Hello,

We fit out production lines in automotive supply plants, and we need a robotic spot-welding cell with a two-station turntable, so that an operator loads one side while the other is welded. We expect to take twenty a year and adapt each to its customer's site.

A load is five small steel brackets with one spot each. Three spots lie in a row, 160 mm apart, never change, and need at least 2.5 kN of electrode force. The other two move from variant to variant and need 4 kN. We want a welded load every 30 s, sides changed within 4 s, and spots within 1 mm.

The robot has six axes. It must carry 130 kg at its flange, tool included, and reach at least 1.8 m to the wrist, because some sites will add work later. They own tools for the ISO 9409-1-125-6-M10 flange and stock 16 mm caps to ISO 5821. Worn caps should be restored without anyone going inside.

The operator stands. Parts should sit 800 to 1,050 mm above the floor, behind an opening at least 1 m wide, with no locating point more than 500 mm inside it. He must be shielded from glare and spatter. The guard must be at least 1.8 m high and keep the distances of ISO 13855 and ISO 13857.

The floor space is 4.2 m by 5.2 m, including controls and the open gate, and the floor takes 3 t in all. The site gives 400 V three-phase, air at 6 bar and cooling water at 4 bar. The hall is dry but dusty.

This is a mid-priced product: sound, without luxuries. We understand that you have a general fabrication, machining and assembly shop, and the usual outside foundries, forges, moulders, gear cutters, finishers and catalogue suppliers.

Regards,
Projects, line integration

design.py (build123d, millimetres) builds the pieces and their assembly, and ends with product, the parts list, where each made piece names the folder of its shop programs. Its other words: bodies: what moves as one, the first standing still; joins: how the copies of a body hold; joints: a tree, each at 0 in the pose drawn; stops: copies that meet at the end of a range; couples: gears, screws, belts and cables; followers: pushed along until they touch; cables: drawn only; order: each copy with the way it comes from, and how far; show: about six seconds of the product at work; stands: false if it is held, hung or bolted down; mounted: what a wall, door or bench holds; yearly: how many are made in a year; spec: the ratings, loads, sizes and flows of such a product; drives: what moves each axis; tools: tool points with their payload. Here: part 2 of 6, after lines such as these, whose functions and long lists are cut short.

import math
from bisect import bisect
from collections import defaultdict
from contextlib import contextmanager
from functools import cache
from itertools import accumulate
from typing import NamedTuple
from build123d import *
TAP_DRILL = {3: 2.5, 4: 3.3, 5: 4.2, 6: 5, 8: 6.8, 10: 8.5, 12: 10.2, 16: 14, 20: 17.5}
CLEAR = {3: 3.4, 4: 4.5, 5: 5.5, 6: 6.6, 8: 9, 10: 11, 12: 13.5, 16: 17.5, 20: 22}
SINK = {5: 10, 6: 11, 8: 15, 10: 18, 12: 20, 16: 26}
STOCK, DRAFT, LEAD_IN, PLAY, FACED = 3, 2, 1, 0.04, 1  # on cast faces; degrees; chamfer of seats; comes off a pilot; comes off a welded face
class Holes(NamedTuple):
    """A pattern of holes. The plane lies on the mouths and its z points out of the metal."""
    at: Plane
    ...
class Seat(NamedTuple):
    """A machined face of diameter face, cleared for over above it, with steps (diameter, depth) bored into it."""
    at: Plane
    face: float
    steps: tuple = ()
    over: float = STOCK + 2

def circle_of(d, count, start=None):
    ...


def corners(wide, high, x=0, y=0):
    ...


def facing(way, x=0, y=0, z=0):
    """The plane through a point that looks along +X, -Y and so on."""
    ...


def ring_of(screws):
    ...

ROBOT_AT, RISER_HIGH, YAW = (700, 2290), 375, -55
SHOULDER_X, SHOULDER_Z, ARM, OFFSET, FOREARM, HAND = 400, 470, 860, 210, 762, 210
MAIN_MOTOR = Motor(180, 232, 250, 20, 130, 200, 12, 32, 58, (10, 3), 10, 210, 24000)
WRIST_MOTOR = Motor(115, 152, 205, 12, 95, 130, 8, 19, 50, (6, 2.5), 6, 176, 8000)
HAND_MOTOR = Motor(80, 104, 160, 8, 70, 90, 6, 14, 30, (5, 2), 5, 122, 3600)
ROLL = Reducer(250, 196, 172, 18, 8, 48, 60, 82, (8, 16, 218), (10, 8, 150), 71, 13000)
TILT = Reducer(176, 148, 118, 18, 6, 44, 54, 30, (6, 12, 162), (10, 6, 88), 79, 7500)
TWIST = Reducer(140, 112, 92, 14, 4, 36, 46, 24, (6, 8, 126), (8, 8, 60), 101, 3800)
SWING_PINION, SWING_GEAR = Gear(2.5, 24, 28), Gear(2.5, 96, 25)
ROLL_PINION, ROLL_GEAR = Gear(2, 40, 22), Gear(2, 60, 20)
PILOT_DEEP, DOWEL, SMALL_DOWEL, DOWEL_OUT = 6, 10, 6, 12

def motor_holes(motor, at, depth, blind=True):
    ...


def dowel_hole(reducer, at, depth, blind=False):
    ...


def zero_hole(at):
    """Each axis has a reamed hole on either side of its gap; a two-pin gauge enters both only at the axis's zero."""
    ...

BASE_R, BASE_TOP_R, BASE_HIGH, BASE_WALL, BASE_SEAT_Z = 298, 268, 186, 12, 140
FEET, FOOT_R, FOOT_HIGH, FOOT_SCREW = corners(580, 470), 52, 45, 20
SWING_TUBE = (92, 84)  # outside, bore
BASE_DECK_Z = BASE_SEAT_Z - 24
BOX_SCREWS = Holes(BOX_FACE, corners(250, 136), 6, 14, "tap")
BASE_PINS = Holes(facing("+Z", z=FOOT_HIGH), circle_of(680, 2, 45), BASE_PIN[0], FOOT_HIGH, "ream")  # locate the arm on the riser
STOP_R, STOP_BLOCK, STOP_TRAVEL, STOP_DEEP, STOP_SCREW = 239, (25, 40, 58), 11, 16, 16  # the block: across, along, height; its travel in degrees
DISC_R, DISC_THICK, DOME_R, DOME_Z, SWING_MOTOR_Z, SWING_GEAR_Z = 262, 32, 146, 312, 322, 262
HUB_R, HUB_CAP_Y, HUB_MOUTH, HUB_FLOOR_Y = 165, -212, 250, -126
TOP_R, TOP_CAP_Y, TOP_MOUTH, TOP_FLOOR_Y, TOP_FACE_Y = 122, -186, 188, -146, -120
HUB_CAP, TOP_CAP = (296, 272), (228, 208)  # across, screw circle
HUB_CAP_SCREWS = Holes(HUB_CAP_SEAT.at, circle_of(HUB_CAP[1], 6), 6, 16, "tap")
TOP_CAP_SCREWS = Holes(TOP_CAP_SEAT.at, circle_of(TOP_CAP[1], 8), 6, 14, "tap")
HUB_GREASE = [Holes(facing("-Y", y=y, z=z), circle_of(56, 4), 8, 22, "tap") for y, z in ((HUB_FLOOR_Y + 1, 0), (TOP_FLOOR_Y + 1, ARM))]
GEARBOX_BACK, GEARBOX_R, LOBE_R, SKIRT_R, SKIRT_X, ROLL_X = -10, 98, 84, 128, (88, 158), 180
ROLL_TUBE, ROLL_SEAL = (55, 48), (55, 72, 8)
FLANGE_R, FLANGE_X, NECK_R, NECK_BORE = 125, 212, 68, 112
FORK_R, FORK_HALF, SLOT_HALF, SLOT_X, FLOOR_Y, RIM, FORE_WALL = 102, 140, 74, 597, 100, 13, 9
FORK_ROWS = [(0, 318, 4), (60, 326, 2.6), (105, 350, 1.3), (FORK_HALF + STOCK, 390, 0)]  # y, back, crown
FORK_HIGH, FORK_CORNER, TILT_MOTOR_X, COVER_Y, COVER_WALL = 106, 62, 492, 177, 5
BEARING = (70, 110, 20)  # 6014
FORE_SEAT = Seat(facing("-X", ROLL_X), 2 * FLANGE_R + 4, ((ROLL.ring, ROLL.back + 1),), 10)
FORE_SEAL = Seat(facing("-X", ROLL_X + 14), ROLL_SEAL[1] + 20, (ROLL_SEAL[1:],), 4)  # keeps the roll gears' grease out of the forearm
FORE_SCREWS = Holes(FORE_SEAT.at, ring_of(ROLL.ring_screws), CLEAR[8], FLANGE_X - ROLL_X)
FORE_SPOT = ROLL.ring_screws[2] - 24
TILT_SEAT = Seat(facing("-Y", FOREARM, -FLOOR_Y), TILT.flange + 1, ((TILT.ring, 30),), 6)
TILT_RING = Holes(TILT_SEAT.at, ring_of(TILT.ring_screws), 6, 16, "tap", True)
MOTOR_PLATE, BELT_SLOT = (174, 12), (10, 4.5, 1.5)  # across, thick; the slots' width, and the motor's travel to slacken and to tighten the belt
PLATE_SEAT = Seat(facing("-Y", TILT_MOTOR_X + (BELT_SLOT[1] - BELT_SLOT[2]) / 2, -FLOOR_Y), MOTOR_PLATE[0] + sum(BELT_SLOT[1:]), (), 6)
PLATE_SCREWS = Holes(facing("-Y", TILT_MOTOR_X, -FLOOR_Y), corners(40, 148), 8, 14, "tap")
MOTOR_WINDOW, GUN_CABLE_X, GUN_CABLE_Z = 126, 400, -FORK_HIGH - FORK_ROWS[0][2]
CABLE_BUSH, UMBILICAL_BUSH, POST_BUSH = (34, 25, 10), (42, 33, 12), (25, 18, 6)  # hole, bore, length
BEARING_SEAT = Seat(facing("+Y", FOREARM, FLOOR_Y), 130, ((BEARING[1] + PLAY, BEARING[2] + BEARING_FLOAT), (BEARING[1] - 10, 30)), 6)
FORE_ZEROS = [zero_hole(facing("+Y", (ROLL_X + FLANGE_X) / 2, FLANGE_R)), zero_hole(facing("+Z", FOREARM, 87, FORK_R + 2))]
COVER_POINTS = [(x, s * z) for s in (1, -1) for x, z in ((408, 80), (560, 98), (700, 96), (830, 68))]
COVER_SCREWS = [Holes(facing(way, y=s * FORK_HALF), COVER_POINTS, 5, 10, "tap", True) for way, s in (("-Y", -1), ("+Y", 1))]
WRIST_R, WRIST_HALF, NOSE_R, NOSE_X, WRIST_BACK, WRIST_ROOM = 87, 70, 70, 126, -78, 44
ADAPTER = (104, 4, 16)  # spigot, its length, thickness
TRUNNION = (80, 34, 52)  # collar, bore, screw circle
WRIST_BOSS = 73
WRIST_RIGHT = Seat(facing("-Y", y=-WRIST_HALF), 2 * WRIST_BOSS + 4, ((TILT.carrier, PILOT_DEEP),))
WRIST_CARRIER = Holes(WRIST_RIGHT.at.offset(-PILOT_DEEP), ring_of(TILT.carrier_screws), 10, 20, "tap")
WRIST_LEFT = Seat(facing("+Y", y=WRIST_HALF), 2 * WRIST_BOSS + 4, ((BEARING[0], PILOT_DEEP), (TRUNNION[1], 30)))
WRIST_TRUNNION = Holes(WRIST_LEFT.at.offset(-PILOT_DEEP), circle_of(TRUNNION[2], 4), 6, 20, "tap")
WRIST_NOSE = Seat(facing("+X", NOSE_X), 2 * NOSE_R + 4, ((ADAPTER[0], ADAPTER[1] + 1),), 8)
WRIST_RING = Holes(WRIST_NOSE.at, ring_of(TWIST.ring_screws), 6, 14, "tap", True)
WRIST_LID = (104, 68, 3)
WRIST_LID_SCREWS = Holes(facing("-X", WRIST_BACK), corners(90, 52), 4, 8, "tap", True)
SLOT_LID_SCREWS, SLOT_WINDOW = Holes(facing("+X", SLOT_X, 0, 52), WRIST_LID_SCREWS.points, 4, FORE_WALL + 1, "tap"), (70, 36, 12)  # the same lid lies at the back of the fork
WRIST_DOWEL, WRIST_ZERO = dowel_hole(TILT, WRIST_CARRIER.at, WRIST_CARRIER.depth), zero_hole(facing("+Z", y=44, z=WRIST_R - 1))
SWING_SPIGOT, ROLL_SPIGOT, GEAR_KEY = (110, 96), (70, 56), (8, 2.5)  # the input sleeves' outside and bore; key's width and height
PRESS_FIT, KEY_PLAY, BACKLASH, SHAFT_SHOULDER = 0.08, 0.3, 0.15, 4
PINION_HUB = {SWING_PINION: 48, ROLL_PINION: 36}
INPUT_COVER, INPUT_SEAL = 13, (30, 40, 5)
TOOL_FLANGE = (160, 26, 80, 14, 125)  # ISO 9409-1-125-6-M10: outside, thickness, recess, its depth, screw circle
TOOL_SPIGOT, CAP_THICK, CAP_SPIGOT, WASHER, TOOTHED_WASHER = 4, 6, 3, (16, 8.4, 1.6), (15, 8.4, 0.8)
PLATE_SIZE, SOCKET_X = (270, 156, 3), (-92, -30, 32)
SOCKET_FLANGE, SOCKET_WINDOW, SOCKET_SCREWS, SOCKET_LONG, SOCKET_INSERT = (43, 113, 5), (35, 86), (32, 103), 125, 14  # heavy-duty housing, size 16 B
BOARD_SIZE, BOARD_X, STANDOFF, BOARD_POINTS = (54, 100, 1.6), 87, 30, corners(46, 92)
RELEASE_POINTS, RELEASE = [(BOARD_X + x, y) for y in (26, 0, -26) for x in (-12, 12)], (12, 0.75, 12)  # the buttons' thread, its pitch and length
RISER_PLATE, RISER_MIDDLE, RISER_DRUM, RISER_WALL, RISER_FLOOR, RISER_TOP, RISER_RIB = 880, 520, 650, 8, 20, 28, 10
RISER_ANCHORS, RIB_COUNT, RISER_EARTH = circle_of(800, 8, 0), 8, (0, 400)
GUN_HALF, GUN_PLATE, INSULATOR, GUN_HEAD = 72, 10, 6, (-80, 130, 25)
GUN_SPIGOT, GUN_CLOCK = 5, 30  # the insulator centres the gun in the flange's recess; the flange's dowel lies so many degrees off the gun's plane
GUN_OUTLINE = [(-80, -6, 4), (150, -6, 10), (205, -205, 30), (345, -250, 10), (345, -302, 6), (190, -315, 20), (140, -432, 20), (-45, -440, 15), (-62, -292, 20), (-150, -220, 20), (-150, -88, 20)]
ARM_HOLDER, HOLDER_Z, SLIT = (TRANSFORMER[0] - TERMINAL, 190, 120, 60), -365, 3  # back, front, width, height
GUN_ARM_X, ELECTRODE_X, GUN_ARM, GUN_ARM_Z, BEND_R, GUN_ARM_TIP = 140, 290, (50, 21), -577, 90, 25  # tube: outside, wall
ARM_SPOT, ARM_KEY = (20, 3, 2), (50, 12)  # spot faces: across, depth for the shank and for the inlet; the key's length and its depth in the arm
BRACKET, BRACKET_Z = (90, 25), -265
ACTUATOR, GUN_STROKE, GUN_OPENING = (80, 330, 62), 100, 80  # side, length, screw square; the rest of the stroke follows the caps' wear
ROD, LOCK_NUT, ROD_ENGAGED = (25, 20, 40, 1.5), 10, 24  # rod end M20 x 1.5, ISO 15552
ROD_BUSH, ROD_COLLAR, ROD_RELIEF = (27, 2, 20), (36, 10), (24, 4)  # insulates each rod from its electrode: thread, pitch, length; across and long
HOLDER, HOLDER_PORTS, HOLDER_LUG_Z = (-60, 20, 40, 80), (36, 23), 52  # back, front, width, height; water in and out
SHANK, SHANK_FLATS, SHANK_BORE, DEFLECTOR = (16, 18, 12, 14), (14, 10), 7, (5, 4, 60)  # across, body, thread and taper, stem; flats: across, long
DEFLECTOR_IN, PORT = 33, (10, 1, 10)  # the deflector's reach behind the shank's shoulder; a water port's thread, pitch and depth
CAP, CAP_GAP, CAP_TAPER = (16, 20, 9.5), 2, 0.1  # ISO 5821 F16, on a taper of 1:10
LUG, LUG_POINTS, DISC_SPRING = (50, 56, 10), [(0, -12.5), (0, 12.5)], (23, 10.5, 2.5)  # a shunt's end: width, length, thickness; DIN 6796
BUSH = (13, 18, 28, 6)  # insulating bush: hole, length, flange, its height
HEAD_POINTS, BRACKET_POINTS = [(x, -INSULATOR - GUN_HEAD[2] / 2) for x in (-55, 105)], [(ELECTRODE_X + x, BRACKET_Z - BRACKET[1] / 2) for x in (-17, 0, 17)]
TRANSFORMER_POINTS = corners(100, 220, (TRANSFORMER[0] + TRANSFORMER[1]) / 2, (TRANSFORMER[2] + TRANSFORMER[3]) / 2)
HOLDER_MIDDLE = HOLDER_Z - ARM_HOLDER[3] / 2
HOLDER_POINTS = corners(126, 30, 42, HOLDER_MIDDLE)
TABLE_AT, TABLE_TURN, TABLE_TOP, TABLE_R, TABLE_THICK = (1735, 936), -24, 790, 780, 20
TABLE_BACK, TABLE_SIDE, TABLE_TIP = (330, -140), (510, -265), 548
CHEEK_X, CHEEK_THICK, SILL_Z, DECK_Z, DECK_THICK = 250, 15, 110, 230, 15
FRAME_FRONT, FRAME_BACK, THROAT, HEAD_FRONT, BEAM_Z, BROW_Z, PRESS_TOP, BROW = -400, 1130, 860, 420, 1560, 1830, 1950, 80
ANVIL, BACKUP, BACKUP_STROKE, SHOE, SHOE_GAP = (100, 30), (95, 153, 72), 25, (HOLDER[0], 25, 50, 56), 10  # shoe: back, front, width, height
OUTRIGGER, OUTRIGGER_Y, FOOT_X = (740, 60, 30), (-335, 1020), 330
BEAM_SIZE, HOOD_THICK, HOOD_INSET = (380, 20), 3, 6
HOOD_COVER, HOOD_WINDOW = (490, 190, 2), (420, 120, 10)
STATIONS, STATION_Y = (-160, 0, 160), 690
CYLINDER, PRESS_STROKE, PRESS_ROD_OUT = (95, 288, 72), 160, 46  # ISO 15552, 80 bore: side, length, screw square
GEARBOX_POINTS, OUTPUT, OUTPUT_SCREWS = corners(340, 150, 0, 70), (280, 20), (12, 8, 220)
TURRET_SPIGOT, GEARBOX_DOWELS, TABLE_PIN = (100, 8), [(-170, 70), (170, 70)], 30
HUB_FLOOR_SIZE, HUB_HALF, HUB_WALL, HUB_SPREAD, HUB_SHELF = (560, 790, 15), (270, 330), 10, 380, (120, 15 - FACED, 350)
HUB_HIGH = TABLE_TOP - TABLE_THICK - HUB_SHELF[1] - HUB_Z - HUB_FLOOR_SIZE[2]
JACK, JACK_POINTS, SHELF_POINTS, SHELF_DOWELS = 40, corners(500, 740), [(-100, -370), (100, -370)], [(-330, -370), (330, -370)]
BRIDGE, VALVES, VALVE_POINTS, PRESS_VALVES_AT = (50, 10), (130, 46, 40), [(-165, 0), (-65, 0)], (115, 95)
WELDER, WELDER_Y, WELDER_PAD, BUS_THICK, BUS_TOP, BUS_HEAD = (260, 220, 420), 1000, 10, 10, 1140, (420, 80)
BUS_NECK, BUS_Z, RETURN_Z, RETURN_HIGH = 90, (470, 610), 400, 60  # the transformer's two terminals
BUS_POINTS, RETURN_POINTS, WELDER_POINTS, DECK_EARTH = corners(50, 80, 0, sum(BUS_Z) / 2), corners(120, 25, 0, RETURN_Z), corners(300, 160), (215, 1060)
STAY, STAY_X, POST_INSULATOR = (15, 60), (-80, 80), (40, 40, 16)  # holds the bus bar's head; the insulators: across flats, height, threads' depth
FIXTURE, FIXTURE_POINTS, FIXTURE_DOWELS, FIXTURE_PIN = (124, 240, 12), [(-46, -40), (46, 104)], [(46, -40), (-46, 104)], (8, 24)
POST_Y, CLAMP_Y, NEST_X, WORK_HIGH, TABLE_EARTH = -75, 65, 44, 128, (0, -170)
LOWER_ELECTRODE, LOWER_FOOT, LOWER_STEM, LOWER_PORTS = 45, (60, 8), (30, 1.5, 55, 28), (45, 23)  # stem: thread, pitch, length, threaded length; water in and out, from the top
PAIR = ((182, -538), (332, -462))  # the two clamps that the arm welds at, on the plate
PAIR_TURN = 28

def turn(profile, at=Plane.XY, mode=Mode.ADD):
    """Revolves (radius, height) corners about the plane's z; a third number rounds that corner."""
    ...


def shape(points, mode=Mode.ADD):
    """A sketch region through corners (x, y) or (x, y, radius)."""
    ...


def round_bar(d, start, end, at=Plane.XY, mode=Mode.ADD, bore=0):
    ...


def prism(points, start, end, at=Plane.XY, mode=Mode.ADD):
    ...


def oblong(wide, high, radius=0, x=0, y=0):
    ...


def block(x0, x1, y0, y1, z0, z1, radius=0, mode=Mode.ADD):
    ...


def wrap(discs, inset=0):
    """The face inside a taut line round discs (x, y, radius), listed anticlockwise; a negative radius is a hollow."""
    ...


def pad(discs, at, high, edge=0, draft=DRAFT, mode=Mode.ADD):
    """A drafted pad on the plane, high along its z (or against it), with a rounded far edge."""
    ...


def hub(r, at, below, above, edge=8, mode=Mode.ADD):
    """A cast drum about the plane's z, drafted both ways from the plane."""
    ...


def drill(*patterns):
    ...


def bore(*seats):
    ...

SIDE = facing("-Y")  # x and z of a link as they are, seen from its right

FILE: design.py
def fork_outline(back=FORK_ROWS[-1][1], crown=0):
    """The forearm seen from the side."""
    z = FORK_HIGH - FORK_CORNER
    return [(FOREARM, 0, FORK_R + crown), (back + FORK_CORNER + crown, z, FORK_CORNER + crown), (back + FORK_CORNER + crown, -z, FORK_CORNER + crown)]


def fork_loft(rows, wall=0, mode=Mode.ADD):
    for side in (1, -1):
        loft([SIDE.offset(side * y) * wrap(fork_outline(back, crown), wall) for y, back, crown in rows], mode=mode)


@cache
def forearm_skin():
    with BuildPart() as skin:
        fork_loft(FORK_ROWS)
        turn([(0, ROLL_X - STOCK), (FLANGE_R, ROLL_X - STOCK), (FLANGE_R, FLANGE_X + 1), (FORE_SPOT / 2 + 1, FLANGE_X + 3), (NECK_R, FLANGE_X + 8, 16), (NECK_R + 3, 345), (0, 345)], facing("+X"))
    return skin.part


@cache
def forearm_rooms():
    """The hollow with the neck's bore and both side pockets, and the fork's slot."""
    with BuildPart() as room:
        fork_loft([(0, 318, 4), (45, 323, 2.9), (FLOOR_Y - FORE_WALL, 343, 2)], FORE_WALL)
        split(bisect_by=Plane.YZ.offset(SLOT_X - FORE_WALL), keep=Keep.BOTTOM)
        ring, throat = ROLL.ring / 2 - STOCK, ROLL_SEAL[1] / 2 - 5
        turn([(0, ROLL_X - STOCK), (ring, ROLL_X - STOCK), (ring, ROLL_X + ROLL.back + 4, 3), (throat, ROLL_X + ROLL.back + 4), (throat, ROLL_X + 27), (NECK_BORE / 2, ROLL_X + 29, 8),
              (NECK_BORE / 2 + 4, 350), (0, 350)], facing("+X"))
        round_bar(UMBILICAL_BUSH[0], -20, 20, facing("-Z", GUN_CABLE_X, 0, GUN_CABLE_Z))
        prism(oblong(*SLOT_WINDOW), -FORE_WALL - 1, 1, SLOT_LID_SCREWS.at)
        for side in (1, -1):
            pad([(x, z, r - RIM) for x, z, r in fork_outline()], SIDE.offset(side * (FLOOR_Y + STOCK)), side * (FORK_HALF - FLOOR_Y), draft=0)
        prism(oblong(MOTOR_WINDOW, MOTOR_WINDOW, 14, TILT_MOTOR_X), 0, FLOOR_Y + 5, SIDE)
        prism(oblong(MOTOR_WINDOW + 46, MOTOR_WINDOW + 30, 30, TILT_MOTOR_X), -FLOOR_Y - 5, 0, SIDE)
    with BuildPart() as slot:
        prism(oblong(400, 2 * SLOT_HALF, 10, SLOT_X + 200), -FORK_HIGH - 40, FORK_HIGH + 40)
        round_bar(TILT.ring - 2 * STOCK, 0, FLOOR_Y + STOCK, facing("-Y", FOREARM))
        round_bar(BEARING[1] - 10 - 2 * STOCK, 0, FLOOR_Y + STOCK, facing("+Y", FOREARM))
    return room.part, slot.part


@cache
def make_forearm():
    with BuildPart() as forearm:
        add(forearm_skin())
        add(forearm_rooms(), mode=Mode.SUBTRACT)
        for side in (1, -1):
            prism(oblong(600, 300, 0, 620), side * FORK_HALF, side * (FORK_HALF + 10), SIDE, Mode.SUBTRACT)
        round_bar(2 * FLANGE_R + 10, FLANGE_X, FLANGE_X + 8, facing("+X"), Mode.SUBTRACT, FORE_SPOT)
        bore(FORE_SEAT, FORE_SEAL, TILT_SEAT, PLATE_SEAT, BEARING_SEAT)
        drill(FORE_SCREWS, TILT_RING, PLATE_SCREWS, SLOT_LID_SCREWS, *COVER_SCREWS, *FORE_ZEROS)
    return forearm.part


COVER_HIGH, COVER_SEAT = COVER_Y - FORK_HALF, 7
COVER_HOLES = Holes(facing("+Z", z=COVER_HIGH), COVER_POINTS, CLEAR[5], COVER_HIGH, sink=(SINK[5] + 2, COVER_HIGH - COVER_SEAT))


def cover_loft(levels):
    """Levels are height, inset, and how much further the back end draws in."""
    loft([Plane.XY.offset(z) * wrap(fork_outline(FORK_ROWS[-1][1] + back), inset) for z, inset, back in levels])


@cache
def cover_skin():
    with BuildPart() as skin:
        cover_loft([(-STOCK, 0, -2), (8, 2, 6), (20, 8, 13), (30, 19, 17), (35, 30, 18), (COVER_HIGH, 42, 18)])
    return skin.part


@cache
def cover_room():
    with BuildPart() as room:
        cover_loft([(-STOCK, RIM + 1, 0), (8, RIM + 2, 3), (19, RIM + 5, 9), (27, 27, 15), (COVER_HIGH - COVER_WALL, 44, 18)])
    return room.part


@cache
def make_side_cover():
    with BuildPart() as cover:
        add(cover_skin())
        add(cover_room(), mode=Mode.SUBTRACT)
        split(bisect_by=Plane.XY, keep=Keep.TOP)
        drill(COVER_HOLES)
    return cover.part


@cache
def wrist_skin():
    with BuildPart() as skin:
        hub(WRIST_R, facing("+Y"), 10 - WRIST_HALF, WRIST_HALF - 10, 8)
        hub(WRIST_BOSS + 1, facing("+Y"), -WRIST_HALF - STOCK, WRIST_HALF + STOCK, 0)
        round_bar(2 * NOSE_R - 1, 20, NOSE_X + STOCK, facing("+X"))
        split(bisect_by=Plane.YZ.offset(WRIST_BACK - STOCK), keep=Keep.TOP)
    return skin.part


@cache
def wrist_room():
    with BuildPart() as room:
        hub(WRIST_R - 19, facing("+Y"), -WRIST_ROOM - 1, WRIST_ROOM + 1, 6)
        prism(oblong(2 * WRIST_ROOM, 2 * WRIST_ROOM, 10), 0, NOSE_X + STOCK, facing("+X"))
        prism(oblong(70, 44, 12), 0, STOCK - WRIST_BACK, facing("-X"))
    return room.part


@cache
def make_wrist_body():
    with BuildPart() as body:
        add(wrist_skin())
        add(wrist_room(), mode=Mode.SUBTRACT)
        split(bisect_by=Plane.YZ.offset(WRIST_BACK), keep=Keep.TOP)
        bore(WRIST_RIGHT, WRIST_LEFT, WRIST_NOSE)
        drill(WRIST_CARRIER, WRIST_TRUNNION, WRIST_RING, WRIST_LID_SCREWS, WRIST_DOWEL, WRIST_ZERO)
    return body.part


# ================================================================ arm: turned and cut pieces
def involute_teeth(gear):
    """The outline of a spur gear with a tooth on +x."""
    pitch = gear.module * gear.teeth / 2
    base, tip, root = pitch * math.cos(math.radians(20)), pitch + gear.module, pitch - 1.25 * gear.module
    unwound = lambda r: math.tan(a := math.acos(min(base / r, 1))) - a
    half = lambda r: (math.pi * gear.module / 2 - BACKLASH) / (2 * pitch) + unwound(pitch) - unwound(r)
    at = lambda r, angle: Vector(r * math.cos(angle), r * math.sin(angle))
    start, edges = max(base, root), []
    for k in range(gear.teeth):
        a, b = (math.tau * n / gear.teeth for n in (k, k + 1))
        for side in (-1, 1):
            edges.append(Edge.make_three_point_arc(*(at(r, a + side * half(r)) for r in (start, (start + tip) / 2, tip))))
            if root < start:
                edges.append(Edge.make_line(at(root, a + side * half(start)), at(start, a + side * half(start))))
        edges.append(Edge.make_three_point_arc(at(tip, a - half(tip)), at(tip, a), at(tip, a + half(tip))))
        edges.append(Edge.make_three_point_arc(at(root, a + half(start)), at(root, (a + b) / 2), at(root, b - half(start))))
    return Face(Wire(edges))


def keyway(d, key, start, end):
    block(0, d / 2 + key[1] + KEY_PLAY, -key[0] / 2, key[0] / 2, start, end, mode=Mode.SUBTRACT)


def key_on(d, key, start, end):
    block(d / 2 - 2, d / 2 + key[1], 0.01 - key[0] / 2, key[0] / 2 - 0.01, start, end)


def chamfered_bore(d, start, end, edge=0.5):
    turn([(0, start), (d / 2 + edge, start), (d / 2, start + edge), (d / 2, end - edge), (d / 2 + edge, end), (0, end)], mode=Mode.SUBTRACT)


def pinion_length(motor):
    return motor.reach - SHAFT_SHOULDER + 1


def pinion(gear, motor):
    long = pinion_length(motor)
    with BuildPart() as wheel:
        round_bar(PINION_HUB[gear], 0, long - gear.width)
        extrude(Plane.XY.offset(long - gear.width) * involute_teeth(gear), gear.width, dir=(0, 0, 1))
        chamfered_bore(motor.shaft, 0, long)
        keyway(motor.shaft, motor.key, 0, long)
    return wheel.part


def centre_gear(gear, spigot):
    with BuildPart() as wheel:
        extrude(involute_teeth(gear), gear.width, dir=(0, 0, 1))
        chamfered_bore(spigot[0], 0, gear.width, 1)
        keyway(spigot[0], GEAR_KEY, 0, gear.width)
    return wheel.part


@cache
def make_swing_pinion():
    return pinion(SWING_PINION, MAIN_MOTOR)


@cache
def make_roll_pinion():
    return pinion(ROLL_PINION, WRIST_MOTOR)


@cache
def make_swing_gear():
    return centre_gear(SWING_GEAR, SWING_SPIGOT)


@cache
def make_roll_gear():
    return centre_gear(ROLL_GEAR, ROLL_SPIGOT)


class Turned(NamedTuple):
    """The outside and the inside of a turned piece as (radius, z), both from its back to its front."""
    outside: list
    inside: list = ()


def lathe(piece, *holes):
    back, front = piece.outside[0][1], piece.outside[-1][1]
    inside = list(piece.inside) or [(0, back), (0, front)]
    inside = [(0, back)] * (inside[0][1] > back) + inside + [(0, front)] * (inside[-1][1] < front)
    with BuildPart() as turned:
        turn([*piece.outside, *inside[::-1]])
        drill(*holes)
    return turned.part


def cable_tube(tube, long, seat):
    """A collar at the back, a press fit in front of it, and a slightly smaller stem."""
    r, bore_r = tube[0] / 2, tube[1] / 2
    return Turned([(r + 4, -4), (r + 4, 0), (r + PRESS_FIT / 2, 0), (r + PRESS_FIT / 2, seat), (r - 0.1, seat + 2), (r - 0.1, long - 2), (r - 0.8, long)], [(bore_r + 1, -4), (bore_r, -3), (bore_r, long - 1), (bore_r + 1, long)])


def hub_cap(cap, mouth):
    r = cap[0] / 2
    return Turned([(mouth / 2 - 1.1, -CAP_SPIGOT), (mouth / 2 - 0.1, 1 - CAP_SPIGOT), (mouth / 2 - 0.1, 0), (r, 0), (r, CAP_THICK - 3), (r - 3, CAP_THICK)])


SWING_TUBE_SHAPE = cable_tube(SWING_TUBE, DOME_Z + 4 - BASE_DECK_Z, BASE_SEAT_Z - BASE_DECK_Z)
ROLL_TUBE_SHAPE = cable_tube(ROLL_TUBE, ROLL_X + 28 - GEARBOX_BACK, 18)
HUB_CAP_SHAPE, TOP_CAP_SHAPE = hub_cap(HUB_CAP, HUB_MOUTH), hub_cap(TOP_CAP, TOP_MOUTH)
HUB_CAP_HOLES, TOP_CAP_HOLES = (Holes(facing("+Z", z=CAP_THICK), holes.points, CLEAR[6], CAP_THICK) for holes in (HUB_CAP_SCREWS, TOP_CAP_SCREWS))
TOP_CAP_DISH = Seat(facing("+Z", z=CAP_THICK - 2), TOP_MOUTH - 8)
TOP_CAP_PLUGS = Holes(TOP_CAP_DISH.at, HUB_GREASE[1].points[::2], 8, CAP_THICK - 2 + CAP_SPIGOT, "tap")  # in line with two of the hub's grease plugs
MOTOR_PLATE_SHAPE = Turned([(MOTOR_PLATE[0] / 2 - 0.5, 0), (MOTOR_PLATE[0] / 2, 0.5), (MOTOR_PLATE[0] / 2, MOTOR_PLATE[1] - 0.5), (MOTOR_PLATE[0] / 2 - 0.5, MOTOR_PLATE[1])],
                           [(WRIST_MOTOR.pilot / 2 + 0.5, 0), (WRIST_MOTOR.pilot / 2, 0.5), (WRIST_MOTOR.pilot / 2, MOTOR_PLATE[1])])
MOTOR_PLATE_THREADS = motor_holes(WRIST_MOTOR, facing("+Z", z=MOTOR_PLATE[1]), MOTOR_PLATE[1], False)
BELT_SLOTS = [((x - BELT_SLOT[1], y), (x + BELT_SLOT[2], y)) for x, y in PLATE_SCREWS.points]
INPUT_COVER_SHAPE = Turned([(TILT.flange / 2 - 0.5, 0), (TILT.flange / 2, 0.5), (TILT.flange / 2, INPUT_COVER - 1), (TILT.flange / 2 - 1, INPUT_COVER)],
                           [(TILT.ring / 2 + 0.5, 0), (TILT.ring / 2, 0.5), (TILT.ring / 2, TILT.back + 1), (TILT.bore / 2 + 2, TILT.back + 1), (TILT.bore / 2 + 2, INPUT_COVER - INPUT_SEAL[2]),
                            (INPUT_SEAL[1] / 2, INPUT_COVER - INPUT_SEAL[2]), (INPUT_SEAL[1] / 2, INPUT_COVER - 0.5), (INPUT_SEAL[1] / 2 + 0.5, INPUT_COVER)])
INPUT_COVER_HOLES = Holes(facing("+Z", z=INPUT_COVER), TILT_RING.points, CLEAR[6], INPUT_COVER)
PITCH_GREASE = Holes(INPUT_COVER_HOLES.at, circle_of(127, 2, 90), 8, INPUT_COVER - TILT.back - 1, "tap")  # fill and drain
TRUNNION_LONG = FLOOR_Y - WRIST_HALF + PILOT_DEEP
TRUNNION_SHAPE = Turned([(BEARING[0] / 2 - 1, 0), (BEARING[0] / 2 - PLAY / 2, 1), (BEARING[0] / 2 - PLAY / 2, TRUNNION_LONG - BEARING[2] - 1), (BEARING[0] / 2 + 0.01, TRUNNION_LONG - BEARING[2]), (BEARING[0] / 2 + 0.01, TRUNNION_LONG),
                         (TRUNNION[0] / 2, TRUNNION_LONG), (TRUNNION[0] / 2, TRUNNION_LONG + 7), (TRUNNION[0] / 2 - 1, TRUNNION_LONG + 8)],
                        [(TRUNNION[1] / 2 + 1, 0), (TRUNNION[1] / 2, 1), (TRUNNION[1] / 2, TRUNNION_LONG + 6), (TRUNNION[1] / 2 + 2, TRUNNION_LONG + 8)])
TRUNNION_HOLES = Holes(facing("+Z", z=TRUNNION_LONG + 8), WRIST_TRUNNION.points, CLEAR[6], TRUNNION_LONG + 8)
ADAPTER_SHAPE = Turned([(ADAPTER[0] / 2 - 0.5, -ADAPTER[1]), (ADAPTER[0] / 2 - PLAY / 2, 0.5 - ADAPTER[1]), (ADAPTER[0] / 2 - PLAY / 2, 0), (NOSE_R, 0), (NOSE_R, ADAPTER[2])],
                       [(HAND_MOTOR.pilot / 2 + 0.5, -ADAPTER[1]), (HAND_MOTOR.pilot / 2, 0.5 - ADAPTER[1]), (HAND_MOTOR.pilot / 2, ADAPTER[2] - TWIST.back - 1), (TWIST.ring / 2, ADAPTER[2] - TWIST.back - 1),
                        (TWIST.ring / 2, ADAPTER[2] - 0.5), (TWIST.ring / 2 + 0.5, ADAPTER[2])])
ADAPTER_HOLES = [motor_holes(HAND_MOTOR, facing("-Z", z=-ADAPTER[1]), ADAPTER[1] + ADAPTER[2] - TWIST.back - 1, False), Holes(facing("+Z", z=ADAPTER[2]), WRIST_RING.points, CLEAR[6], ADAPTER[2]),
                 zero_hole(facing("-X", -NOSE_R, 0, 6))]
TWIST_GREASE = [Holes(facing(way, y=side * NOSE_R, z=6), [(0, 0)], 8, 12, "tap", True) for way, side in (("+Y", 1), ("-Y", -1))]  # fill and drain
TWIST_GREASE_WAYS = [Holes(port.at, port.points, 4, NOSE_R - HAND_MOTOR.pilot / 2 + 1) for port in TWIST_GREASE]
TOOL_SHAPE = Turned([(TOOL_FLANGE[0] / 2 - 1, 0), (TOOL_FLANGE[0] / 2, 1), (TOOL_FLANGE[0] / 2, TOOL_FLANGE[1] - 1), (TOOL_FLANGE[0] / 2 - 1, TOOL_FLANGE[1])],
                    [(TWIST.carrier / 2 + 0.5, 0), (TWIST.carrier / 2, 0.5), (TWIST.carrier / 2, TOOL_SPIGOT), (TAP_DRILL[20] / 2, TOOL_SPIGOT), (TAP_DRILL[20] / 2, TOOL_FLANGE[1] - TOOL_FLANGE[3]), (TOOL_FLANGE[2] / 2, TOOL_FLANGE[1] - TOOL_FLANGE[3]),
                     (TOOL_FLANGE[2] / 2, TOOL_FLANGE[1] - 1), (TOOL_FLANGE[2] / 2 + 1, TOOL_FLANGE[1])])
TOOL_POINTS, TOOL_DOWEL_AT = circle_of(TOOL_FLANGE[4], 6), [(TOOL_FLANGE[4] / 2, 0)]
TOOL_FACE = facing("+Z", z=TOOL_FLANGE[1])
TOOL_FLOOR, TOOL_WEB = TOOL_FACE.offset(-TOOL_FLANGE[3]), TOOL_FLANGE[1] - TOOL_FLANGE[3] - TOOL_SPIGOT
TOOL_PORT = Holes(TOOL_FLOOR, [(0, 0)], 20, TOOL_WEB, "tap")
TOOL_HOLES = [Holes(TOOL_FLOOR, ring_of(TWIST.carrier_screws), CLEAR[8], TOOL_WEB), Holes(TOOL_FACE, TOOL_POINTS, 10, TOOL_FLANGE[1], "tap"), Holes(TOOL_FACE, TOOL_DOWEL_AT, DOWEL, 10, "ream", True),
              TOOL_PORT, dowel_hole(TWIST, TOOL_FLOOR, TOOL_WEB), zero_hole(facing("-X", -TOOL_FLANGE[0] / 2, 0, 8))]


@cache
def make_swing_tube():
    return lathe(SWING_TUBE_SHAPE)


@cache
def make_roll_tube():
    return lathe(ROLL_TUBE_SHAPE)


@cache
def make_shoulder_cap():
    return lathe(HUB_CAP_SHAPE, HUB_CAP_HOLES)


@cache
def make_elbow_cap():
    with BuildPart() as cap:
        add(lathe(TOP_CAP_SHAPE, TOP_CAP_HOLES, TOP_CAP_PLUGS))
        bore(TOP_CAP_DISH)
    return cap.part


@cache
def make_motor_plate():
    with BuildPart() as disc:
        add(lathe(MOTOR_PLATE_SHAPE, MOTOR_PLATE_THREADS))
        for ends in BELT_SLOTS:
            extrude(wrap([(*end, BELT_SLOT[0] / 2) for end in ends]), MOTOR_PLATE[1], dir=(0, 0, 1), mode=Mode.SUBTRACT)
    return disc.part


@cache
def make_input_cover():
    return lathe(INPUT_COVER_SHAPE, INPUT_COVER_HOLES, PITCH_GREASE)


STOP_BOX = (-STOP_BLOCK[0] / 2, STOP_BLOCK[0] / 2, -STOP_BLOCK[1] / 2, STOP_BLOCK[1] / 2, 0, STOP_BLOCK[2])


@cache
def make_swing_stop():
    with BuildPart() as stop:
        with BuildSketch():
            SlotOverall(STOP_BLOCK[1], STOP_BLOCK[0], 90)
        extrude(amount=STOP_BLOCK[2])
    return stop.part


@cache
def make_trunnion():
    return lathe(TRUNNION_SHAPE, TRUNNION_HOLES)


@cache
def make_nose_adapter():
    return lathe(ADAPTER_SHAPE, *ADAPTER_HOLES, *TWIST_GREASE, *TWIST_GREASE_WAYS)


@cache
def make_tool_flange():
    return lathe(TOOL_SHAPE, *TOOL_HOLES)


class Flat(NamedTuple):
    """A piece cut from plate. The outline is corners or a diameter; cut holes are (points, diameter), tapped ones (points, size), windows corners."""
    outline: object
    thick: float
    cut: tuple = ()
    tapped: tuple = ()
    windows: tuple = ()

    def threads(self):
        return [Holes(facing("+Z", z=self.thick), points, size, self.thick, "tap") for points, size in self.tapped]


def plate(flat, *holes):
    with BuildPart() as piece:
        with BuildSketch():
            shape(flat.outline) if isinstance(flat.outline, list) else Circle(flat.outline / 2)
            for points, d in flat.cut:
                with Locations(*points):
                    Circle(d / 2, mode=Mode.SUBTRACT)
            for window in flat.windows:
                shape(window, Mode.SUBTRACT)
        extrude(amount=flat.thick)
        drill(*flat.threads(), *holes)
    return piece.part


STANDOFF_POINTS = [(BOARD_X + x, y) for x, y in BOARD_POINTS]
SOCKET_POINTS = [p for x in SOCKET_X for p in corners(*SOCKET_SCREWS, x)]
CONNECTOR_PLATE = Flat(oblong(*PLATE_SIZE[:2], 8), PLATE_SIZE[2], ((BOX_SCREWS.points, CLEAR[6]), (RELEASE_POINTS, RELEASE[0] + 0.2), (STANDOFF_POINTS, 4.2)), ((SOCKET_POINTS, 4),),
                       tuple(oblong(*SOCKET_WINDOW, 2, x) for x in SOCKET_X))
LID = Flat(oblong(*WRIST_LID[:2], 4), WRIST_LID[2], ((WRIST_LID_SCREWS.points, CLEAR[4]),))


@cache
def make_connector_plate():
    return plate(CONNECTOR_PLATE)


@cache
def make_wrist_lid():
    return plate(LID)


@cache
def make_brake_board():
    return plate(Flat(oblong(*BOARD_SIZE[:2]), BOARD_SIZE[2], ((BOARD_POINTS, 3.2),)))


# ================================================================ riser
RISER_INNER = RISER_HIGH - RISER_FLOOR - RISER_TOP
RISER_FLOOR_PLATE = Flat(RISER_PLATE, RISER_FLOOR, (([(0, 0)], RISER_MIDDLE), (RISER_ANCHORS, 22)))
RISER_TOP_PLATE = Flat(RISER_PLATE, RISER_TOP, (([(0, 0)], RISER_MIDDLE),), ((FEET, FOOT_SCREW), ([RISER_EARTH], 8)))
RISER_PINS = BASE_PINS._replace(at=facing("+Z", z=RISER_TOP), depth=RISER_TOP)
RIB = Flat([(0, 0), (100, 0), (100, 20), (50, RISER_INNER), (0, RISER_INNER)], RISER_RIB)


@cache
def make_riser_floor():
    return plate(RISER_FLOOR_PLATE)


@cache
def make_riser_top():
    return plate(RISER_TOP_PLATE, RISER_PINS)


@cache
def make_riser_rib():
    return plate(RIB)


@cache
def make_riser_drum():
    with BuildPart() as drum:
        round_bar(RISER_DRUM, 0, RISER_INNER, bore=RISER_DRUM - 2 * RISER_WALL)
    return drum.part


# ================================================================ gun
GUN_SIDE = Flat(GUN_OUTLINE, GUN_PLATE, ((HEAD_POINTS + BRACKET_POINTS, CLEAR[8]), (TRANSFORMER_POINTS, CLEAR[10]), (HOLDER_POINTS, BUSH[0])))
GUN_POINTS, GUN_DOWEL_AT, SPIGOT_R = circle_of(TOOL_FLANGE[4], 6, 0), circle_of(TOOL_FLANGE[4], 1, GUN_CLOCK), (TOOL_FLANGE[2] - PLAY) / 2
INSULATOR_SHAPE = Turned([(SPIGOT_R - 1, -GUN_SPIGOT), (SPIGOT_R, 1 - GUN_SPIGOT), (SPIGOT_R, 0), (TOOL_FLANGE[0] / 2, 0), (TOOL_FLANGE[0] / 2, INSULATOR), (SPIGOT_R, INSULATOR),
                          (SPIGOT_R, INSULATOR + GUN_SPIGOT - 1), (SPIGOT_R - 1, INSULATOR + GUN_SPIGOT)])
INSULATOR_HOLES = [Holes(facing("+Z", z=INSULATOR), points, d, INSULATOR) for points, d in ((GUN_POINTS, CLEAR[10]), (GUN_DOWEL_AT, DOWEL + 0.2))]
GUN_HEAD_BOX = (GUN_HEAD[0], GUN_HEAD[1], -GUN_HALF, GUN_HALF, -INSULATOR - GUN_HEAD[2], -INSULATOR)
GUN_HEAD_SEAT = Seat(facing("+Z", z=-INSULATOR), 0, ((TOOL_FLANGE[2], GUN_SPIGOT + 1),))
GUN_HEAD_HOLES = [Holes(GUN_HEAD_SEAT.at, GUN_POINTS, BUSH[0], GUN_HEAD[2]), Holes(GUN_HEAD_SEAT.at, GUN_DOWEL_AT, DOWEL, 10, "ream", True)]
BRACKET_BOX = (ELECTRODE_X - BRACKET[0] / 2, ELECTRODE_X + BRACKET[0] / 2, -GUN_HALF, GUN_HALF, BRACKET_Z - BRACKET[1], BRACKET_Z)
BRACKET_HOLES = [Holes(facing("+Z", ELECTRODE_X, 0, BRACKET_Z), corners(ACTUATOR[2], ACTUATOR[2]), CLEAR[8], BRACKET[1])]
BRACKET_SEAT = Seat(facing("+Z", ELECTRODE_X, 0, BRACKET_Z), 0, ((40, BRACKET[1] + 0.5),))

HOLDER_HALF = ARM_HOLDER[2] / 2
HOLDER_BOX = (ARM_HOLDER[0], ARM_HOLDER[1], -HOLDER_HALF, HOLDER_HALF, HOLDER_Z - ARM_HOLDER[3], HOLDER_Z)
HOLDER_SEAT = Seat(facing("-Z", GUN_ARM_X, 0, HOLDER_BOX[4]), 0, ((GUN_ARM[0] + 0.05, ARM_HOLDER[3] + 0.5),))
HOLDER_PINCH = [Holes(facing(way, ARM_HOLDER[1] - 14, side * HOLDER_HALF, HOLDER_MIDDLE), [(0, -15), (0, 15)], d, HOLDER_HALF - SLIT / 2, kind)
                for way, side, d, kind in (("-Y", -1, CLEAR[10], "drill"), ("+Y", 1, 10, "tap"))]
HOLDER_KEY = Holes(facing("+Y", GUN_ARM_X, HOLDER_HALF, HOLDER_MIDDLE), [(0, 0)], DOWEL, HOLDER_HALF - GUN_ARM[0] / 2 + 2, "ream")  # a dowel places and clocks the arm
ARM_KEYHOLE = Holes(facing("+Y", GUN_ARM_X, GUN_ARM[0] / 2, HOLDER_MIDDLE), [(0, 0)], DOWEL, ARM_KEY[1], "ream", True)
CHEEK_PAD = Flat(oblong(160, ARM_HOLDER[3], 4, (HOLDER_POINTS[0][0] + HOLDER_POINTS[1][0]) / 2, HOLDER_MIDDLE), GUN_HALF - HOLDER_HALF, ((HOLDER_POINTS, BUSH[0]),))
GUN_ARM_TOP = HOLDER_Z + 2


def side_holes(points, size, depth, half=GUN_HALF):
    return [Holes(facing(way, y=side * half), [(x, -side * z) for x, z in points], size, depth, "tap", True) for way, side in (("-Y", -1), ("+Y", 1))]


def lug_holes(at):
    return Holes(at, LUG_POINTS, 10, 20, "tap", True)


def rod_socket(z):
    return Holes(facing("+Z", z=z), [(0, 0)], ROD_BUSH[0], ROD_BUSH[2] + 2, "tap", True, fine=ROD_BUSH[1])


def shank_socket(at):
    """The thread, and a mouth that clears its run-out, so that the shank's shoulder carries force and current."""
    return [Holes(at, [(0, 0)], SHANK[2], SHANK[3] + 2, "tap", True, fine=1), Holes(at, [(0, 0)], SHANK[2] + 0.5, 2, blind=True)]


def water_port(at):
    return Holes(at, [(0, 0)], PORT[0], PORT[2], "tap", True, fine=PORT[1])


def water_ways(at, depths, ports, across):
    """Up the deflector to the cap, and back round it; depths are those of the inlet and the outlet behind the shank's shoulder."""
    return [Holes(at, [(0, 0)], DEFLECTOR[0], depths[0] + 1, "ream", True), Holes(at, [(0, 0)], SHANK_BORE, depths[1] + 2, blind=True), *(Holes(port.at, port.points, 6, across, blind=True) for port in ports)]


GUN_HEAD_SIDES, BRACKET_SIDES, HOLDER_SIDES = side_holes(HEAD_POINTS, 8, 18), side_holes(BRACKET_POINTS, 8, 18), side_holes(HOLDER_POINTS, 10, 20, HOLDER_HALF)
HOLDER_LUG = lug_holes(facing("-X", ARM_HOLDER[0], 0, HOLDER_MIDDLE))
RAM_BOX = (*HOLDER[:2], -HOLDER[2] / 2, HOLDER[2] / 2, 0, HOLDER[3])
ROD_SOCKET, SHANK_SOCKET, RAM_LUG = rod_socket(HOLDER[3]), shank_socket(facing("-Z")), lug_holes(facing("-X", HOLDER[0], 0, HOLDER_LUG_Z))
WATER_PORTS = [water_port(facing(way, 0, side * HOLDER[2] / 2, z)) for way, side, z in zip(("+Y", "-Y"), (1, -1), HOLDER_PORTS)]
WATER_WAYS = water_ways(facing("-Z"), HOLDER_PORTS, WATER_PORTS, HOLDER[2] / 2)
ARM_SEATS = [Seat(facing(way, ELECTRODE_X, 0, GUN_ARM_Z + side * (GUN_ARM[0] / 2 - deep)), ARM_SPOT[0]) for way, side, deep in zip(("+Z", "-Z"), (1, -1), ARM_SPOT[1:])]
ARM_PORTS = [water_port(ARM_SEATS[1].at)._replace(depth=PORT[2] - 1), water_port(facing("+Z", GUN_ARM_X, 0, GUN_ARM_TOP)), water_port(facing("+X", ELECTRODE_X + GUN_ARM_TIP, 0, GUN_ARM_Z))]  # in, out, plugged
ARM_WAYS = [*shank_socket(ARM_SEATS[0].at), Holes(ARM_SEATS[0].at, [(0, 0)], SHANK_BORE, GUN_ARM[0] / 2 - ARM_SPOT[1], blind=True), Holes(ARM_SEATS[0].at, [(0, 0)], DEFLECTOR[0], DEFLECTOR_IN + 1, "ream")]
ROD_BUSH_SHAPE = Turned([(ROD_BUSH[0] / 2 - 1, -ROD_BUSH[2]), (ROD_BUSH[0] / 2, 1 - ROD_BUSH[2]), (ROD_BUSH[0] / 2, 0), (ROD_COLLAR[0] / 2, 0), (ROD_COLLAR[0] / 2, ROD_COLLAR[1])])
ROD_THREAD = Holes(facing("+Z", z=ROD_COLLAR[1]), [(0, 0)], ROD[1], ROD_COLLAR[1] + ROD_BUSH[2], "tap", fine=ROD[3])
STEM_R, CAP_SEAT, CAP_R = SHANK[2] / 2, SHANK[1] + CAP_GAP, SHANK[2] / 2 + 0.02
SHANK_SHAPE = Turned([(STEM_R - 0.7, -SHANK[3]), (STEM_R, 0.7 - SHANK[3]), (STEM_R, 0), (SHANK[0] / 2, 0), (SHANK[0] / 2, SHANK[1]), (CAP_R + CAP_GAP * CAP_TAPER / 2, SHANK[1]),
                      (CAP_R - (CAP[2] - 1.5) * CAP_TAPER / 2, CAP_SEAT + CAP[2] - 1.5)], [(SHANK_BORE / 2, -SHANK[3]), (SHANK_BORE / 2, CAP_SEAT + CAP[2] - 1.5)])
ELECTRODE_LONG = CAP_SEAT + CAP[1]
ROD_END = ROD[2] - ROD_ENGAGED + ROD_COLLAR[1]  # from the rod's shoulder to what it carries
RAM_LONG = ROD_END + HOLDER[3] + ELECTRODE_LONG
GUN_ROD_OUT = BRACKET_Z - (ARM_SEATS[0].at.origin.Z + ELECTRODE_LONG + GUN_OPENING + RAM_LONG)


@cache
def make_gun_insulator():
    return lathe(INSULATOR_SHAPE, *INSULATOR_HOLES)


@cache
def make_gun_plate():
    return plate(GUN_SIDE)


def milled(box, holes, seats=()):
    with BuildPart() as piece:
        block(*box)
        bore(*seats)
        drill(*holes)
    return piece.part


@cache
def make_gun_head():
    return milled(GUN_HEAD_BOX, GUN_HEAD_HOLES + GUN_HEAD_SIDES, [GUN_HEAD_SEAT])


@cache
def make_actuator_bracket():
    return milled(BRACKET_BOX, BRACKET_HOLES + BRACKET_SIDES, [BRACKET_SEAT])


@cache
def make_arm_holder():
    with BuildPart() as holder:
        add(milled(HOLDER_BOX, [*HOLDER_SIDES, *HOLDER_PINCH, HOLDER_KEY, HOLDER_LUG], [HOLDER_SEAT]))
        block(GUN_ARM_X, ARM_HOLDER[1], -SLIT / 2, SLIT / 2, *HOLDER_BOX[4:], mode=Mode.SUBTRACT)
    return holder.part


@cache
def make_holder_insulator():
    return plate(CHEEK_PAD)


@cache
def make_fixed_arm():
    with BuildPart() as arm:
        with BuildLine(Plane.XZ) as path:
            FilletPolyline((GUN_ARM_X, GUN_ARM_TOP), (GUN_ARM_X, GUN_ARM_Z), (ELECTRODE_X + GUN_ARM_TIP, GUN_ARM_Z), radius=BEND_R)
        with BuildSketch(facing("+Z", GUN_ARM_X, 0, GUN_ARM_TOP)):
            Circle(GUN_ARM[0] / 2)
            Circle(GUN_ARM[0] / 2 - GUN_ARM[1], mode=Mode.SUBTRACT)
        sweep(path=path.line)
        bore(*ARM_SEATS)
        drill(*ARM_WAYS, *ARM_PORTS, ARM_KEYHOLE)
    return arm.part


@cache
def make_rod_insulator():
    with BuildPart() as bush:
        add(lathe(ROD_BUSH_SHAPE, ROD_THREAD))
        round_bar(ROD_COLLAR[0], -ROD_RELIEF[1], 0, mode=Mode.SUBTRACT, bore=ROD_RELIEF[0])
    return bush.part


@cache
def make_electrode_holder():
    return milled(RAM_BOX, [ROD_SOCKET, *WATER_WAYS, *SHANK_SOCKET, *WATER_PORTS, RAM_LUG])


@cache
def make_electrode_shank():
    with BuildPart() as shank:
        add(lathe(SHANK_SHAPE))
        for side in (1, -1):
            block(-SHANK[0], SHANK[0], side * SHANK_FLATS[0] / 2, side * SHANK[0], SHANK[1] - SHANK_FLATS[1], SHANK[1], mode=Mode.SUBTRACT)
    return shank.part


# ================================================================ press frame and turntable
class Bar(NamedTuple):
    """A sawn length along x: square tube, or flat bar where wall is 0. Mitres lean across y."""
    wide: float
    high: float
    wall: float
    long: float
    mitres: tuple = (0, 0)
    holes: tuple = ()

    def corner(self):
        return 2 * self.wall


def sawn(bar):
    start, end = (math.tan(math.radians(angle)) * bar.wide for angle in bar.mitres)
    with BuildPart() as piece:
        with BuildSketch(Plane.YZ.offset(-abs(start))):
            if bar.wall:
                RectangleRounded(bar.wide, bar.high, bar.corner())
                RectangleRounded(bar.wide - 2 * bar.wall, bar.high - 2 * bar.wall, bar.corner() - bar.wall, mode=Mode.SUBTRACT)
            else:
                Rectangle(bar.wide, bar.high)
        extrude(amount=bar.long + abs(start) + abs(end))
        if start or end:
            prism([(-start, -bar.wide), (bar.long - end, -bar.wide), (bar.long + end, bar.wide), (start, bar.wide)], -bar.high, bar.high, mode=Mode.INTERSECT)
        drill(*bar.holes)
    return piece.part


WORK_Z = TABLE_TOP + FIXTURE[2] + WORK_HIGH
BACKUP_Z = TABLE_TOP + FIXTURE[2] - LOWER_STEM[2] - SHOE_GAP - SHOE[3] - ROD_END - PRESS_ROD_OUT
ANVIL_TOP, CYLINDER_Z = BACKUP_Z - BACKUP[1], BEAM_Z - CYLINDER[1]
PRESS_OPENING = CYLINDER_Z - PRESS_ROD_OUT - RAM_LONG - WORK_Z  # short of the stroke, so that worn caps still press
KNEE_Z, KNEE_Y, BUS_Y = ANVIL_TOP - ANVIL[1], STATION_Y - ANVIL[0] / 2, WELDER_Y - WELDER[1] / 2 - WELDER_PAD
CHEEK = Flat([(FRAME_FRONT, SILL_Z), (FRAME_BACK, SILL_Z), (FRAME_BACK, PRESS_TOP, 10), (HEAD_FRONT + BROW, PRESS_TOP, 20), (HEAD_FRONT, BROW_Z, 20), (HEAD_FRONT, BEAM_Z - 10, 10), (THROAT, BEAM_Z - 10, 60), (THROAT, KNEE_Z, 20),
              (KNEE_Y - 10, KNEE_Z), (KNEE_Y - 10, KNEE_Z - 60, 20), (KNEE_Y + 60, DECK_Z + 15, 60), (400, DECK_Z + 15), (380, DECK_Z), (FRAME_FRONT, DECK_Z, 10)], CHEEK_THICK)
DECK = Flat(oblong(2 * CHEEK_X, FRAME_BACK - FRAME_FRONT - 40, 0, 0, (FRAME_FRONT + FRAME_BACK) / 2), DECK_THICK, (([(0, 0)], 60),), ((GEARBOX_POINTS, 12), ([(x, WELDER_Y + y) for x, y in WELDER_POINTS], 10), ([DECK_EARTH], 8)), (oblong(360, 540, 40, 0, 540),))
DECK_DOWELS = Holes(facing("+Z", z=DECK_THICK), GEARBOX_DOWELS, DOWEL, DECK_THICK, "ream")
CYLINDER_POINTS = [p for x in STATIONS for p in corners(CYLINDER[2], CYLINDER[2], x)]
PRESS_BEAM = Flat(oblong(2 * CHEEK_X, BEAM_SIZE[0], 0, 0, HEAD_FRONT + 25 + BEAM_SIZE[0] / 2 - STATION_Y), BEAM_SIZE[1], ((CYLINDER_POINTS, CLEAR[10]),),
                  (([(x + PRESS_VALVES_AT[0], y + PRESS_VALVES_AT[1]) for x, y in VALVE_POINTS], 6),))
ANVIL_BAR = Bar(*ANVIL, 0, 2 * (CHEEK_X + CHEEK_THICK), holes=(Holes(facing("-Z", CHEEK_X + CHEEK_THICK, 0, -ANVIL[1] / 2), CYLINDER_POINTS, CLEAR[10], ANVIL[1]),))
STAY_BAR = Bar(*STAY, 0, 2 * CHEEK_X, holes=(Holes(facing("+Y", CHEEK_X, STAY[0] / 2), [(x, 0) for x in STAY_X], CLEAR[10], STAY[0]),))
SHOE_BOX = (*SHOE[:2], -SHOE[2] / 2, SHOE[2] / 2, 0, SHOE[3])
SHOE_SOCKET, SHOE_LUG = rod_socket(SHOE[3]), lug_holes(facing("-X", SHOE[0], 0, SHOE[3] / 2))
SHUNT_Z = BUS_TOP - BUS_HEAD[1] / 2
BUS_LUGS, RETURN_LUGS = ([(x, z + v) for x in STATIONS for _, v in LUG_POINTS] for z in (SHUNT_Z, RETURN_Z))
STAY_POINTS = [(x, SHUNT_Z) for x in STAY_X]
OUTRIGGER_BAR = Bar(*OUTRIGGER[1:], 0, OUTRIGGER[0], holes=(Holes(facing("+Z", OUTRIGGER[0] / 2, 0, OUTRIGGER[2] / 2), [(-FOOT_X, 0), (FOOT_X, 0)], 20, OUTRIGGER[2], "tap"),))
HOOD_LINE = [(HEAD_FRONT + HOOD_INSET, BEAM_Z - 5), (HEAD_FRONT + HOOD_INSET, BROW_Z - 2), (HEAD_FRONT + BROW + 4, PRESS_TOP - HOOD_INSET), (FRAME_BACK - HOOD_INSET, PRESS_TOP - HOOD_INSET)]  # its outside
COVER_SHEET = Flat(oblong(*HOOD_COVER[:2], 4), HOOD_COVER[2], ((corners(HOOD_COVER[0] - 30, HOOD_COVER[1] - 30), CLEAR[4]),))
HOOD_FACE = Plane((HOOD_LINE[0][0], HOOD_LINE[0][1] + HOOD_COVER[1] / 2, CHEEK_X), x_dir=(0, 0, 1), z_dir=(-1, 0, 0))  # the cover closes a window to the cylinders' screws
HOOD_THREADS = Holes(HOOD_FACE, COVER_SHEET.cut[0][0], 4, HOOD_THICK, "tap")
BUS_SIDE = [(BUS_NECK / 2, BUS_Z[0], 5), (BUS_NECK / 2, BUS_TOP - BUS_HEAD[1], 10), (BUS_HEAD[0] / 2, BUS_TOP - BUS_HEAD[1], 5), (BUS_HEAD[0] / 2, BUS_TOP, 5)]
BUS_BAR = Flat(BUS_SIDE + [(-x, z, r) for x, z, r in BUS_SIDE[::-1]], BUS_THICK, ((BUS_POINTS + BUS_LUGS + STAY_POINTS, CLEAR[10]),))
RETURN_BAR = Flat(oblong(BUS_HEAD[0], RETURN_HIGH, 5, 0, RETURN_Z), BUS_THICK, ((RETURN_POINTS + RETURN_LUGS, CLEAR[10]),))
HUB_BOTTOM = Flat(oblong(*HUB_FLOOR_SIZE[:2], 15), HUB_FLOOR_SIZE[2], ((ring_of(OUTPUT_SCREWS), CLEAR[12]), (JACK_POINTS, CLEAR[12]), ([(0, 0)], TURRET_SPIGOT[0] - 2 * STOCK)))
HUB_FLOOR_SEAT = Seat(facing("-Z", z=FACED), OUTPUT[0] + 4, ((TURRET_SPIGOT[0], HUB_FLOOR_SIZE[2]),))  # seat, shelves and dowel holes are cut after welding
HUB_FLOOR_DOWEL = Holes(HUB_FLOOR_SEAT.at, [(OUTPUT_SCREWS[2] / 2, 0)], DOWEL, HUB_FLOOR_SIZE[2] - FACED, "ream")
HUB_END = Flat([(-HUB_HALF[0], 0), (HUB_HALF[0], 0), (HUB_SPREAD - 10, HUB_HIGH), (10 - HUB_SPREAD, HUB_HIGH)], HUB_WALL)
HUB_SIDE = Flat(oblong(2 * (HUB_HALF[1] - HUB_WALL), HUB_HIGH, 0, 0, HUB_HIGH / 2), HUB_WALL, windows=(oblong(300, 150, 40, 0, HUB_HIGH / 2),))
SHELF_JACKS = [p for p in JACK_POINTS if p[1] < 0]
SHELF = Flat(oblong(2 * HUB_SPREAD, HUB_SHELF[0], 10, 0, -HUB_SHELF[2]), HUB_SHELF[1], ((SHELF_JACKS, CLEAR[12]),), ((SHELF_POINTS, 12),))
SHELF_PINS = Holes(facing("+Z", z=HUB_SHELF[1]), SHELF_DOWELS, DOWEL, HUB_SHELF[1], "ream")
HUB_SIDE_X = HUB_HALF[0] - 20
HUB_BRIDGE = Flat(oblong(2 * HUB_SIDE_X + 20, BRIDGE[0]), BRIDGE[1], (), ((VALVE_POINTS, 6),))
JACK_SHAPE = Turned([(JACK / 2 - 1, 0), (JACK / 2, 1), (JACK / 2, HUB_HIGH - 1), (JACK / 2 - 1, HUB_HIGH)])
JACK_HOLES = [Holes(at, [(0, 0)], 12, 24, "tap", True) for at in (facing("-Z"), facing("+Z", z=HUB_HIGH))]
PLATE_TURN = Rot(0, 0, TABLE_TURN)  # a plate lies square to the window; the frame and the three press fixtures do not
PRESS_FIXTURES = [PLATE_TURN * Pos(x, -STATION_Y - POST_Y) for x in STATIONS]
ARM_FIXTURES = [Location((x, y, 0), (0, 0, PAIR_TURN)) for x, y in PAIR]


def moved(place, points):
    return [tuple((place * Pos(x, y)).position)[:2] for x, y in points]


TABLE_SCREWS = moved(PLATE_TURN, SHELF_JACKS + SHELF_POINTS)
TABLE_FACE = facing("+Z", z=TABLE_THICK)
TABLE_HOLES = [Holes(TABLE_FACE, TABLE_SCREWS, CLEAR[12], TABLE_THICK), Holes(TABLE_FACE, moved(PLATE_TURN, SHELF_DOWELS), DOWEL, TABLE_THICK, "ream"),
               Holes(TABLE_FACE, [TABLE_EARTH] + [p for place in PRESS_FIXTURES + ARM_FIXTURES for p in moved(place, FIXTURE_POINTS)], 8, TABLE_THICK, "tap"),
               Holes(TABLE_FACE, [p for place in PRESS_FIXTURES + ARM_FIXTURES for p in moved(place, FIXTURE_DOWELS)], FIXTURE_PIN[0], TABLE_THICK, "ream")]
TABLE_STEMS = Holes(TABLE_FACE, [moved(place, [(0, POST_Y)])[0] for place in PRESS_FIXTURES], LOWER_STEM[0] + 2, TABLE_THICK)
TIP_Y = -math.sqrt(TABLE_R ** 2 - TABLE_TIP ** 2)


@cache
def make_press_cheek():
    return plate(CHEEK)


@cache
def make_press_deck():
    return plate(DECK, DECK_DOWELS)


@cache
def make_press_beam():
    return plate(PRESS_BEAM)


@cache
def make_anvil():
    return sawn(ANVIL_BAR)


@cache
def make_contact_shoe():
    return milled(SHOE_BOX, [SHOE_SOCKET, SHOE_LUG])


@cache
def make_bus_stay():
    return sawn(STAY_BAR)


@cache
def make_outrigger():
    return sawn(OUTRIGGER_BAR)


def folded(line, thick, wide):
    """A sheet along z whose outside follows the line in x and y and bends to the right, at a radius of one thickness inside."""
    at = [complex(*p) for p in line]
    inward = [-1j * (b - a) / abs(b - a) for a, b in zip(at, at[1:])]
    inner = [p + thick * (a + b) / (1 + (a / b).real) for p, a, b in zip(at, [inward[0], *inward], [*inward, inward[-1]])]
    radii = [0, *[thick] * (len(at) - 2), 0]
    prism([(p.real, p.imag, 2 * r) for p, r in zip(at, radii)] + [(p.real, p.imag, r) for p, r in zip(inner[::-1], radii)], 0, wide)


@cache
def make_press_hood():
    with BuildPart() as hood:
        folded(HOOD_LINE, HOOD_THICK, 2 * CHEEK_X)
        prism(oblong(*HOOD_WINDOW), -HOOD_THICK, 0, HOOD_FACE, Mode.SUBTRACT)
        drill(HOOD_THREADS)
    return hood.part


@cache
def make_hood_cover():
    return plate(COVER_SHEET)


@cache
def make_return_bar():
    return plate(RETURN_BAR)


@cache
def make_bus_bar():
    return plate(BUS_BAR)


@cache
def make_hub_floor():
    with BuildPart() as floor:
        add(plate(HUB_BOTTOM, HUB_FLOOR_DOWEL))
        bore(HUB_FLOOR_SEAT)
    return floor.part


@cache
def make_hub_end():
    return plate(HUB_END)


@cache
def make_hub_side():
    return plate(HUB_SIDE)


@cache
def make_hub_shelf():
    return plate(SHELF, SHELF_PINS)


@cache
def make_hub_bridge():
    return plate(HUB_BRIDGE)


@cache
def make_jack_post():
    return lathe(JACK_SHAPE, *JACK_HOLES)


@cache
def make_table_plate():
    with BuildPart() as table:
        with BuildSketch():
            with BuildLine():
                Polyline((TABLE_TIP, TIP_Y), TABLE_SIDE, TABLE_BACK, (-TABLE_BACK[0], TABLE_BACK[1]), (-TABLE_SIDE[0], TABLE_SIDE[1]), (-TABLE_TIP, TIP_Y))
                ThreePointArc((-TABLE_TIP, TIP_Y), (0, -TABLE_R), (TABLE_TIP, TIP_Y))
            make_face()
        extrude(amount=TABLE_THICK, dir=(0, 0, 1))
        drill(*TABLE_HOLES, TABLE_STEMS)
    return table.part


# ================================================================ fixtures: screwed together from below
FIXTURE_BOX = (-FIXTURE[0] / 2, FIXTURE[0] / 2, -FIXTURE[1] / 2, FIXTURE[1] / 2, 0, FIXTURE[2])
NEST_POINTS = [(-NEST_X, POST_Y - 4), (NEST_X, POST_Y - 4)]
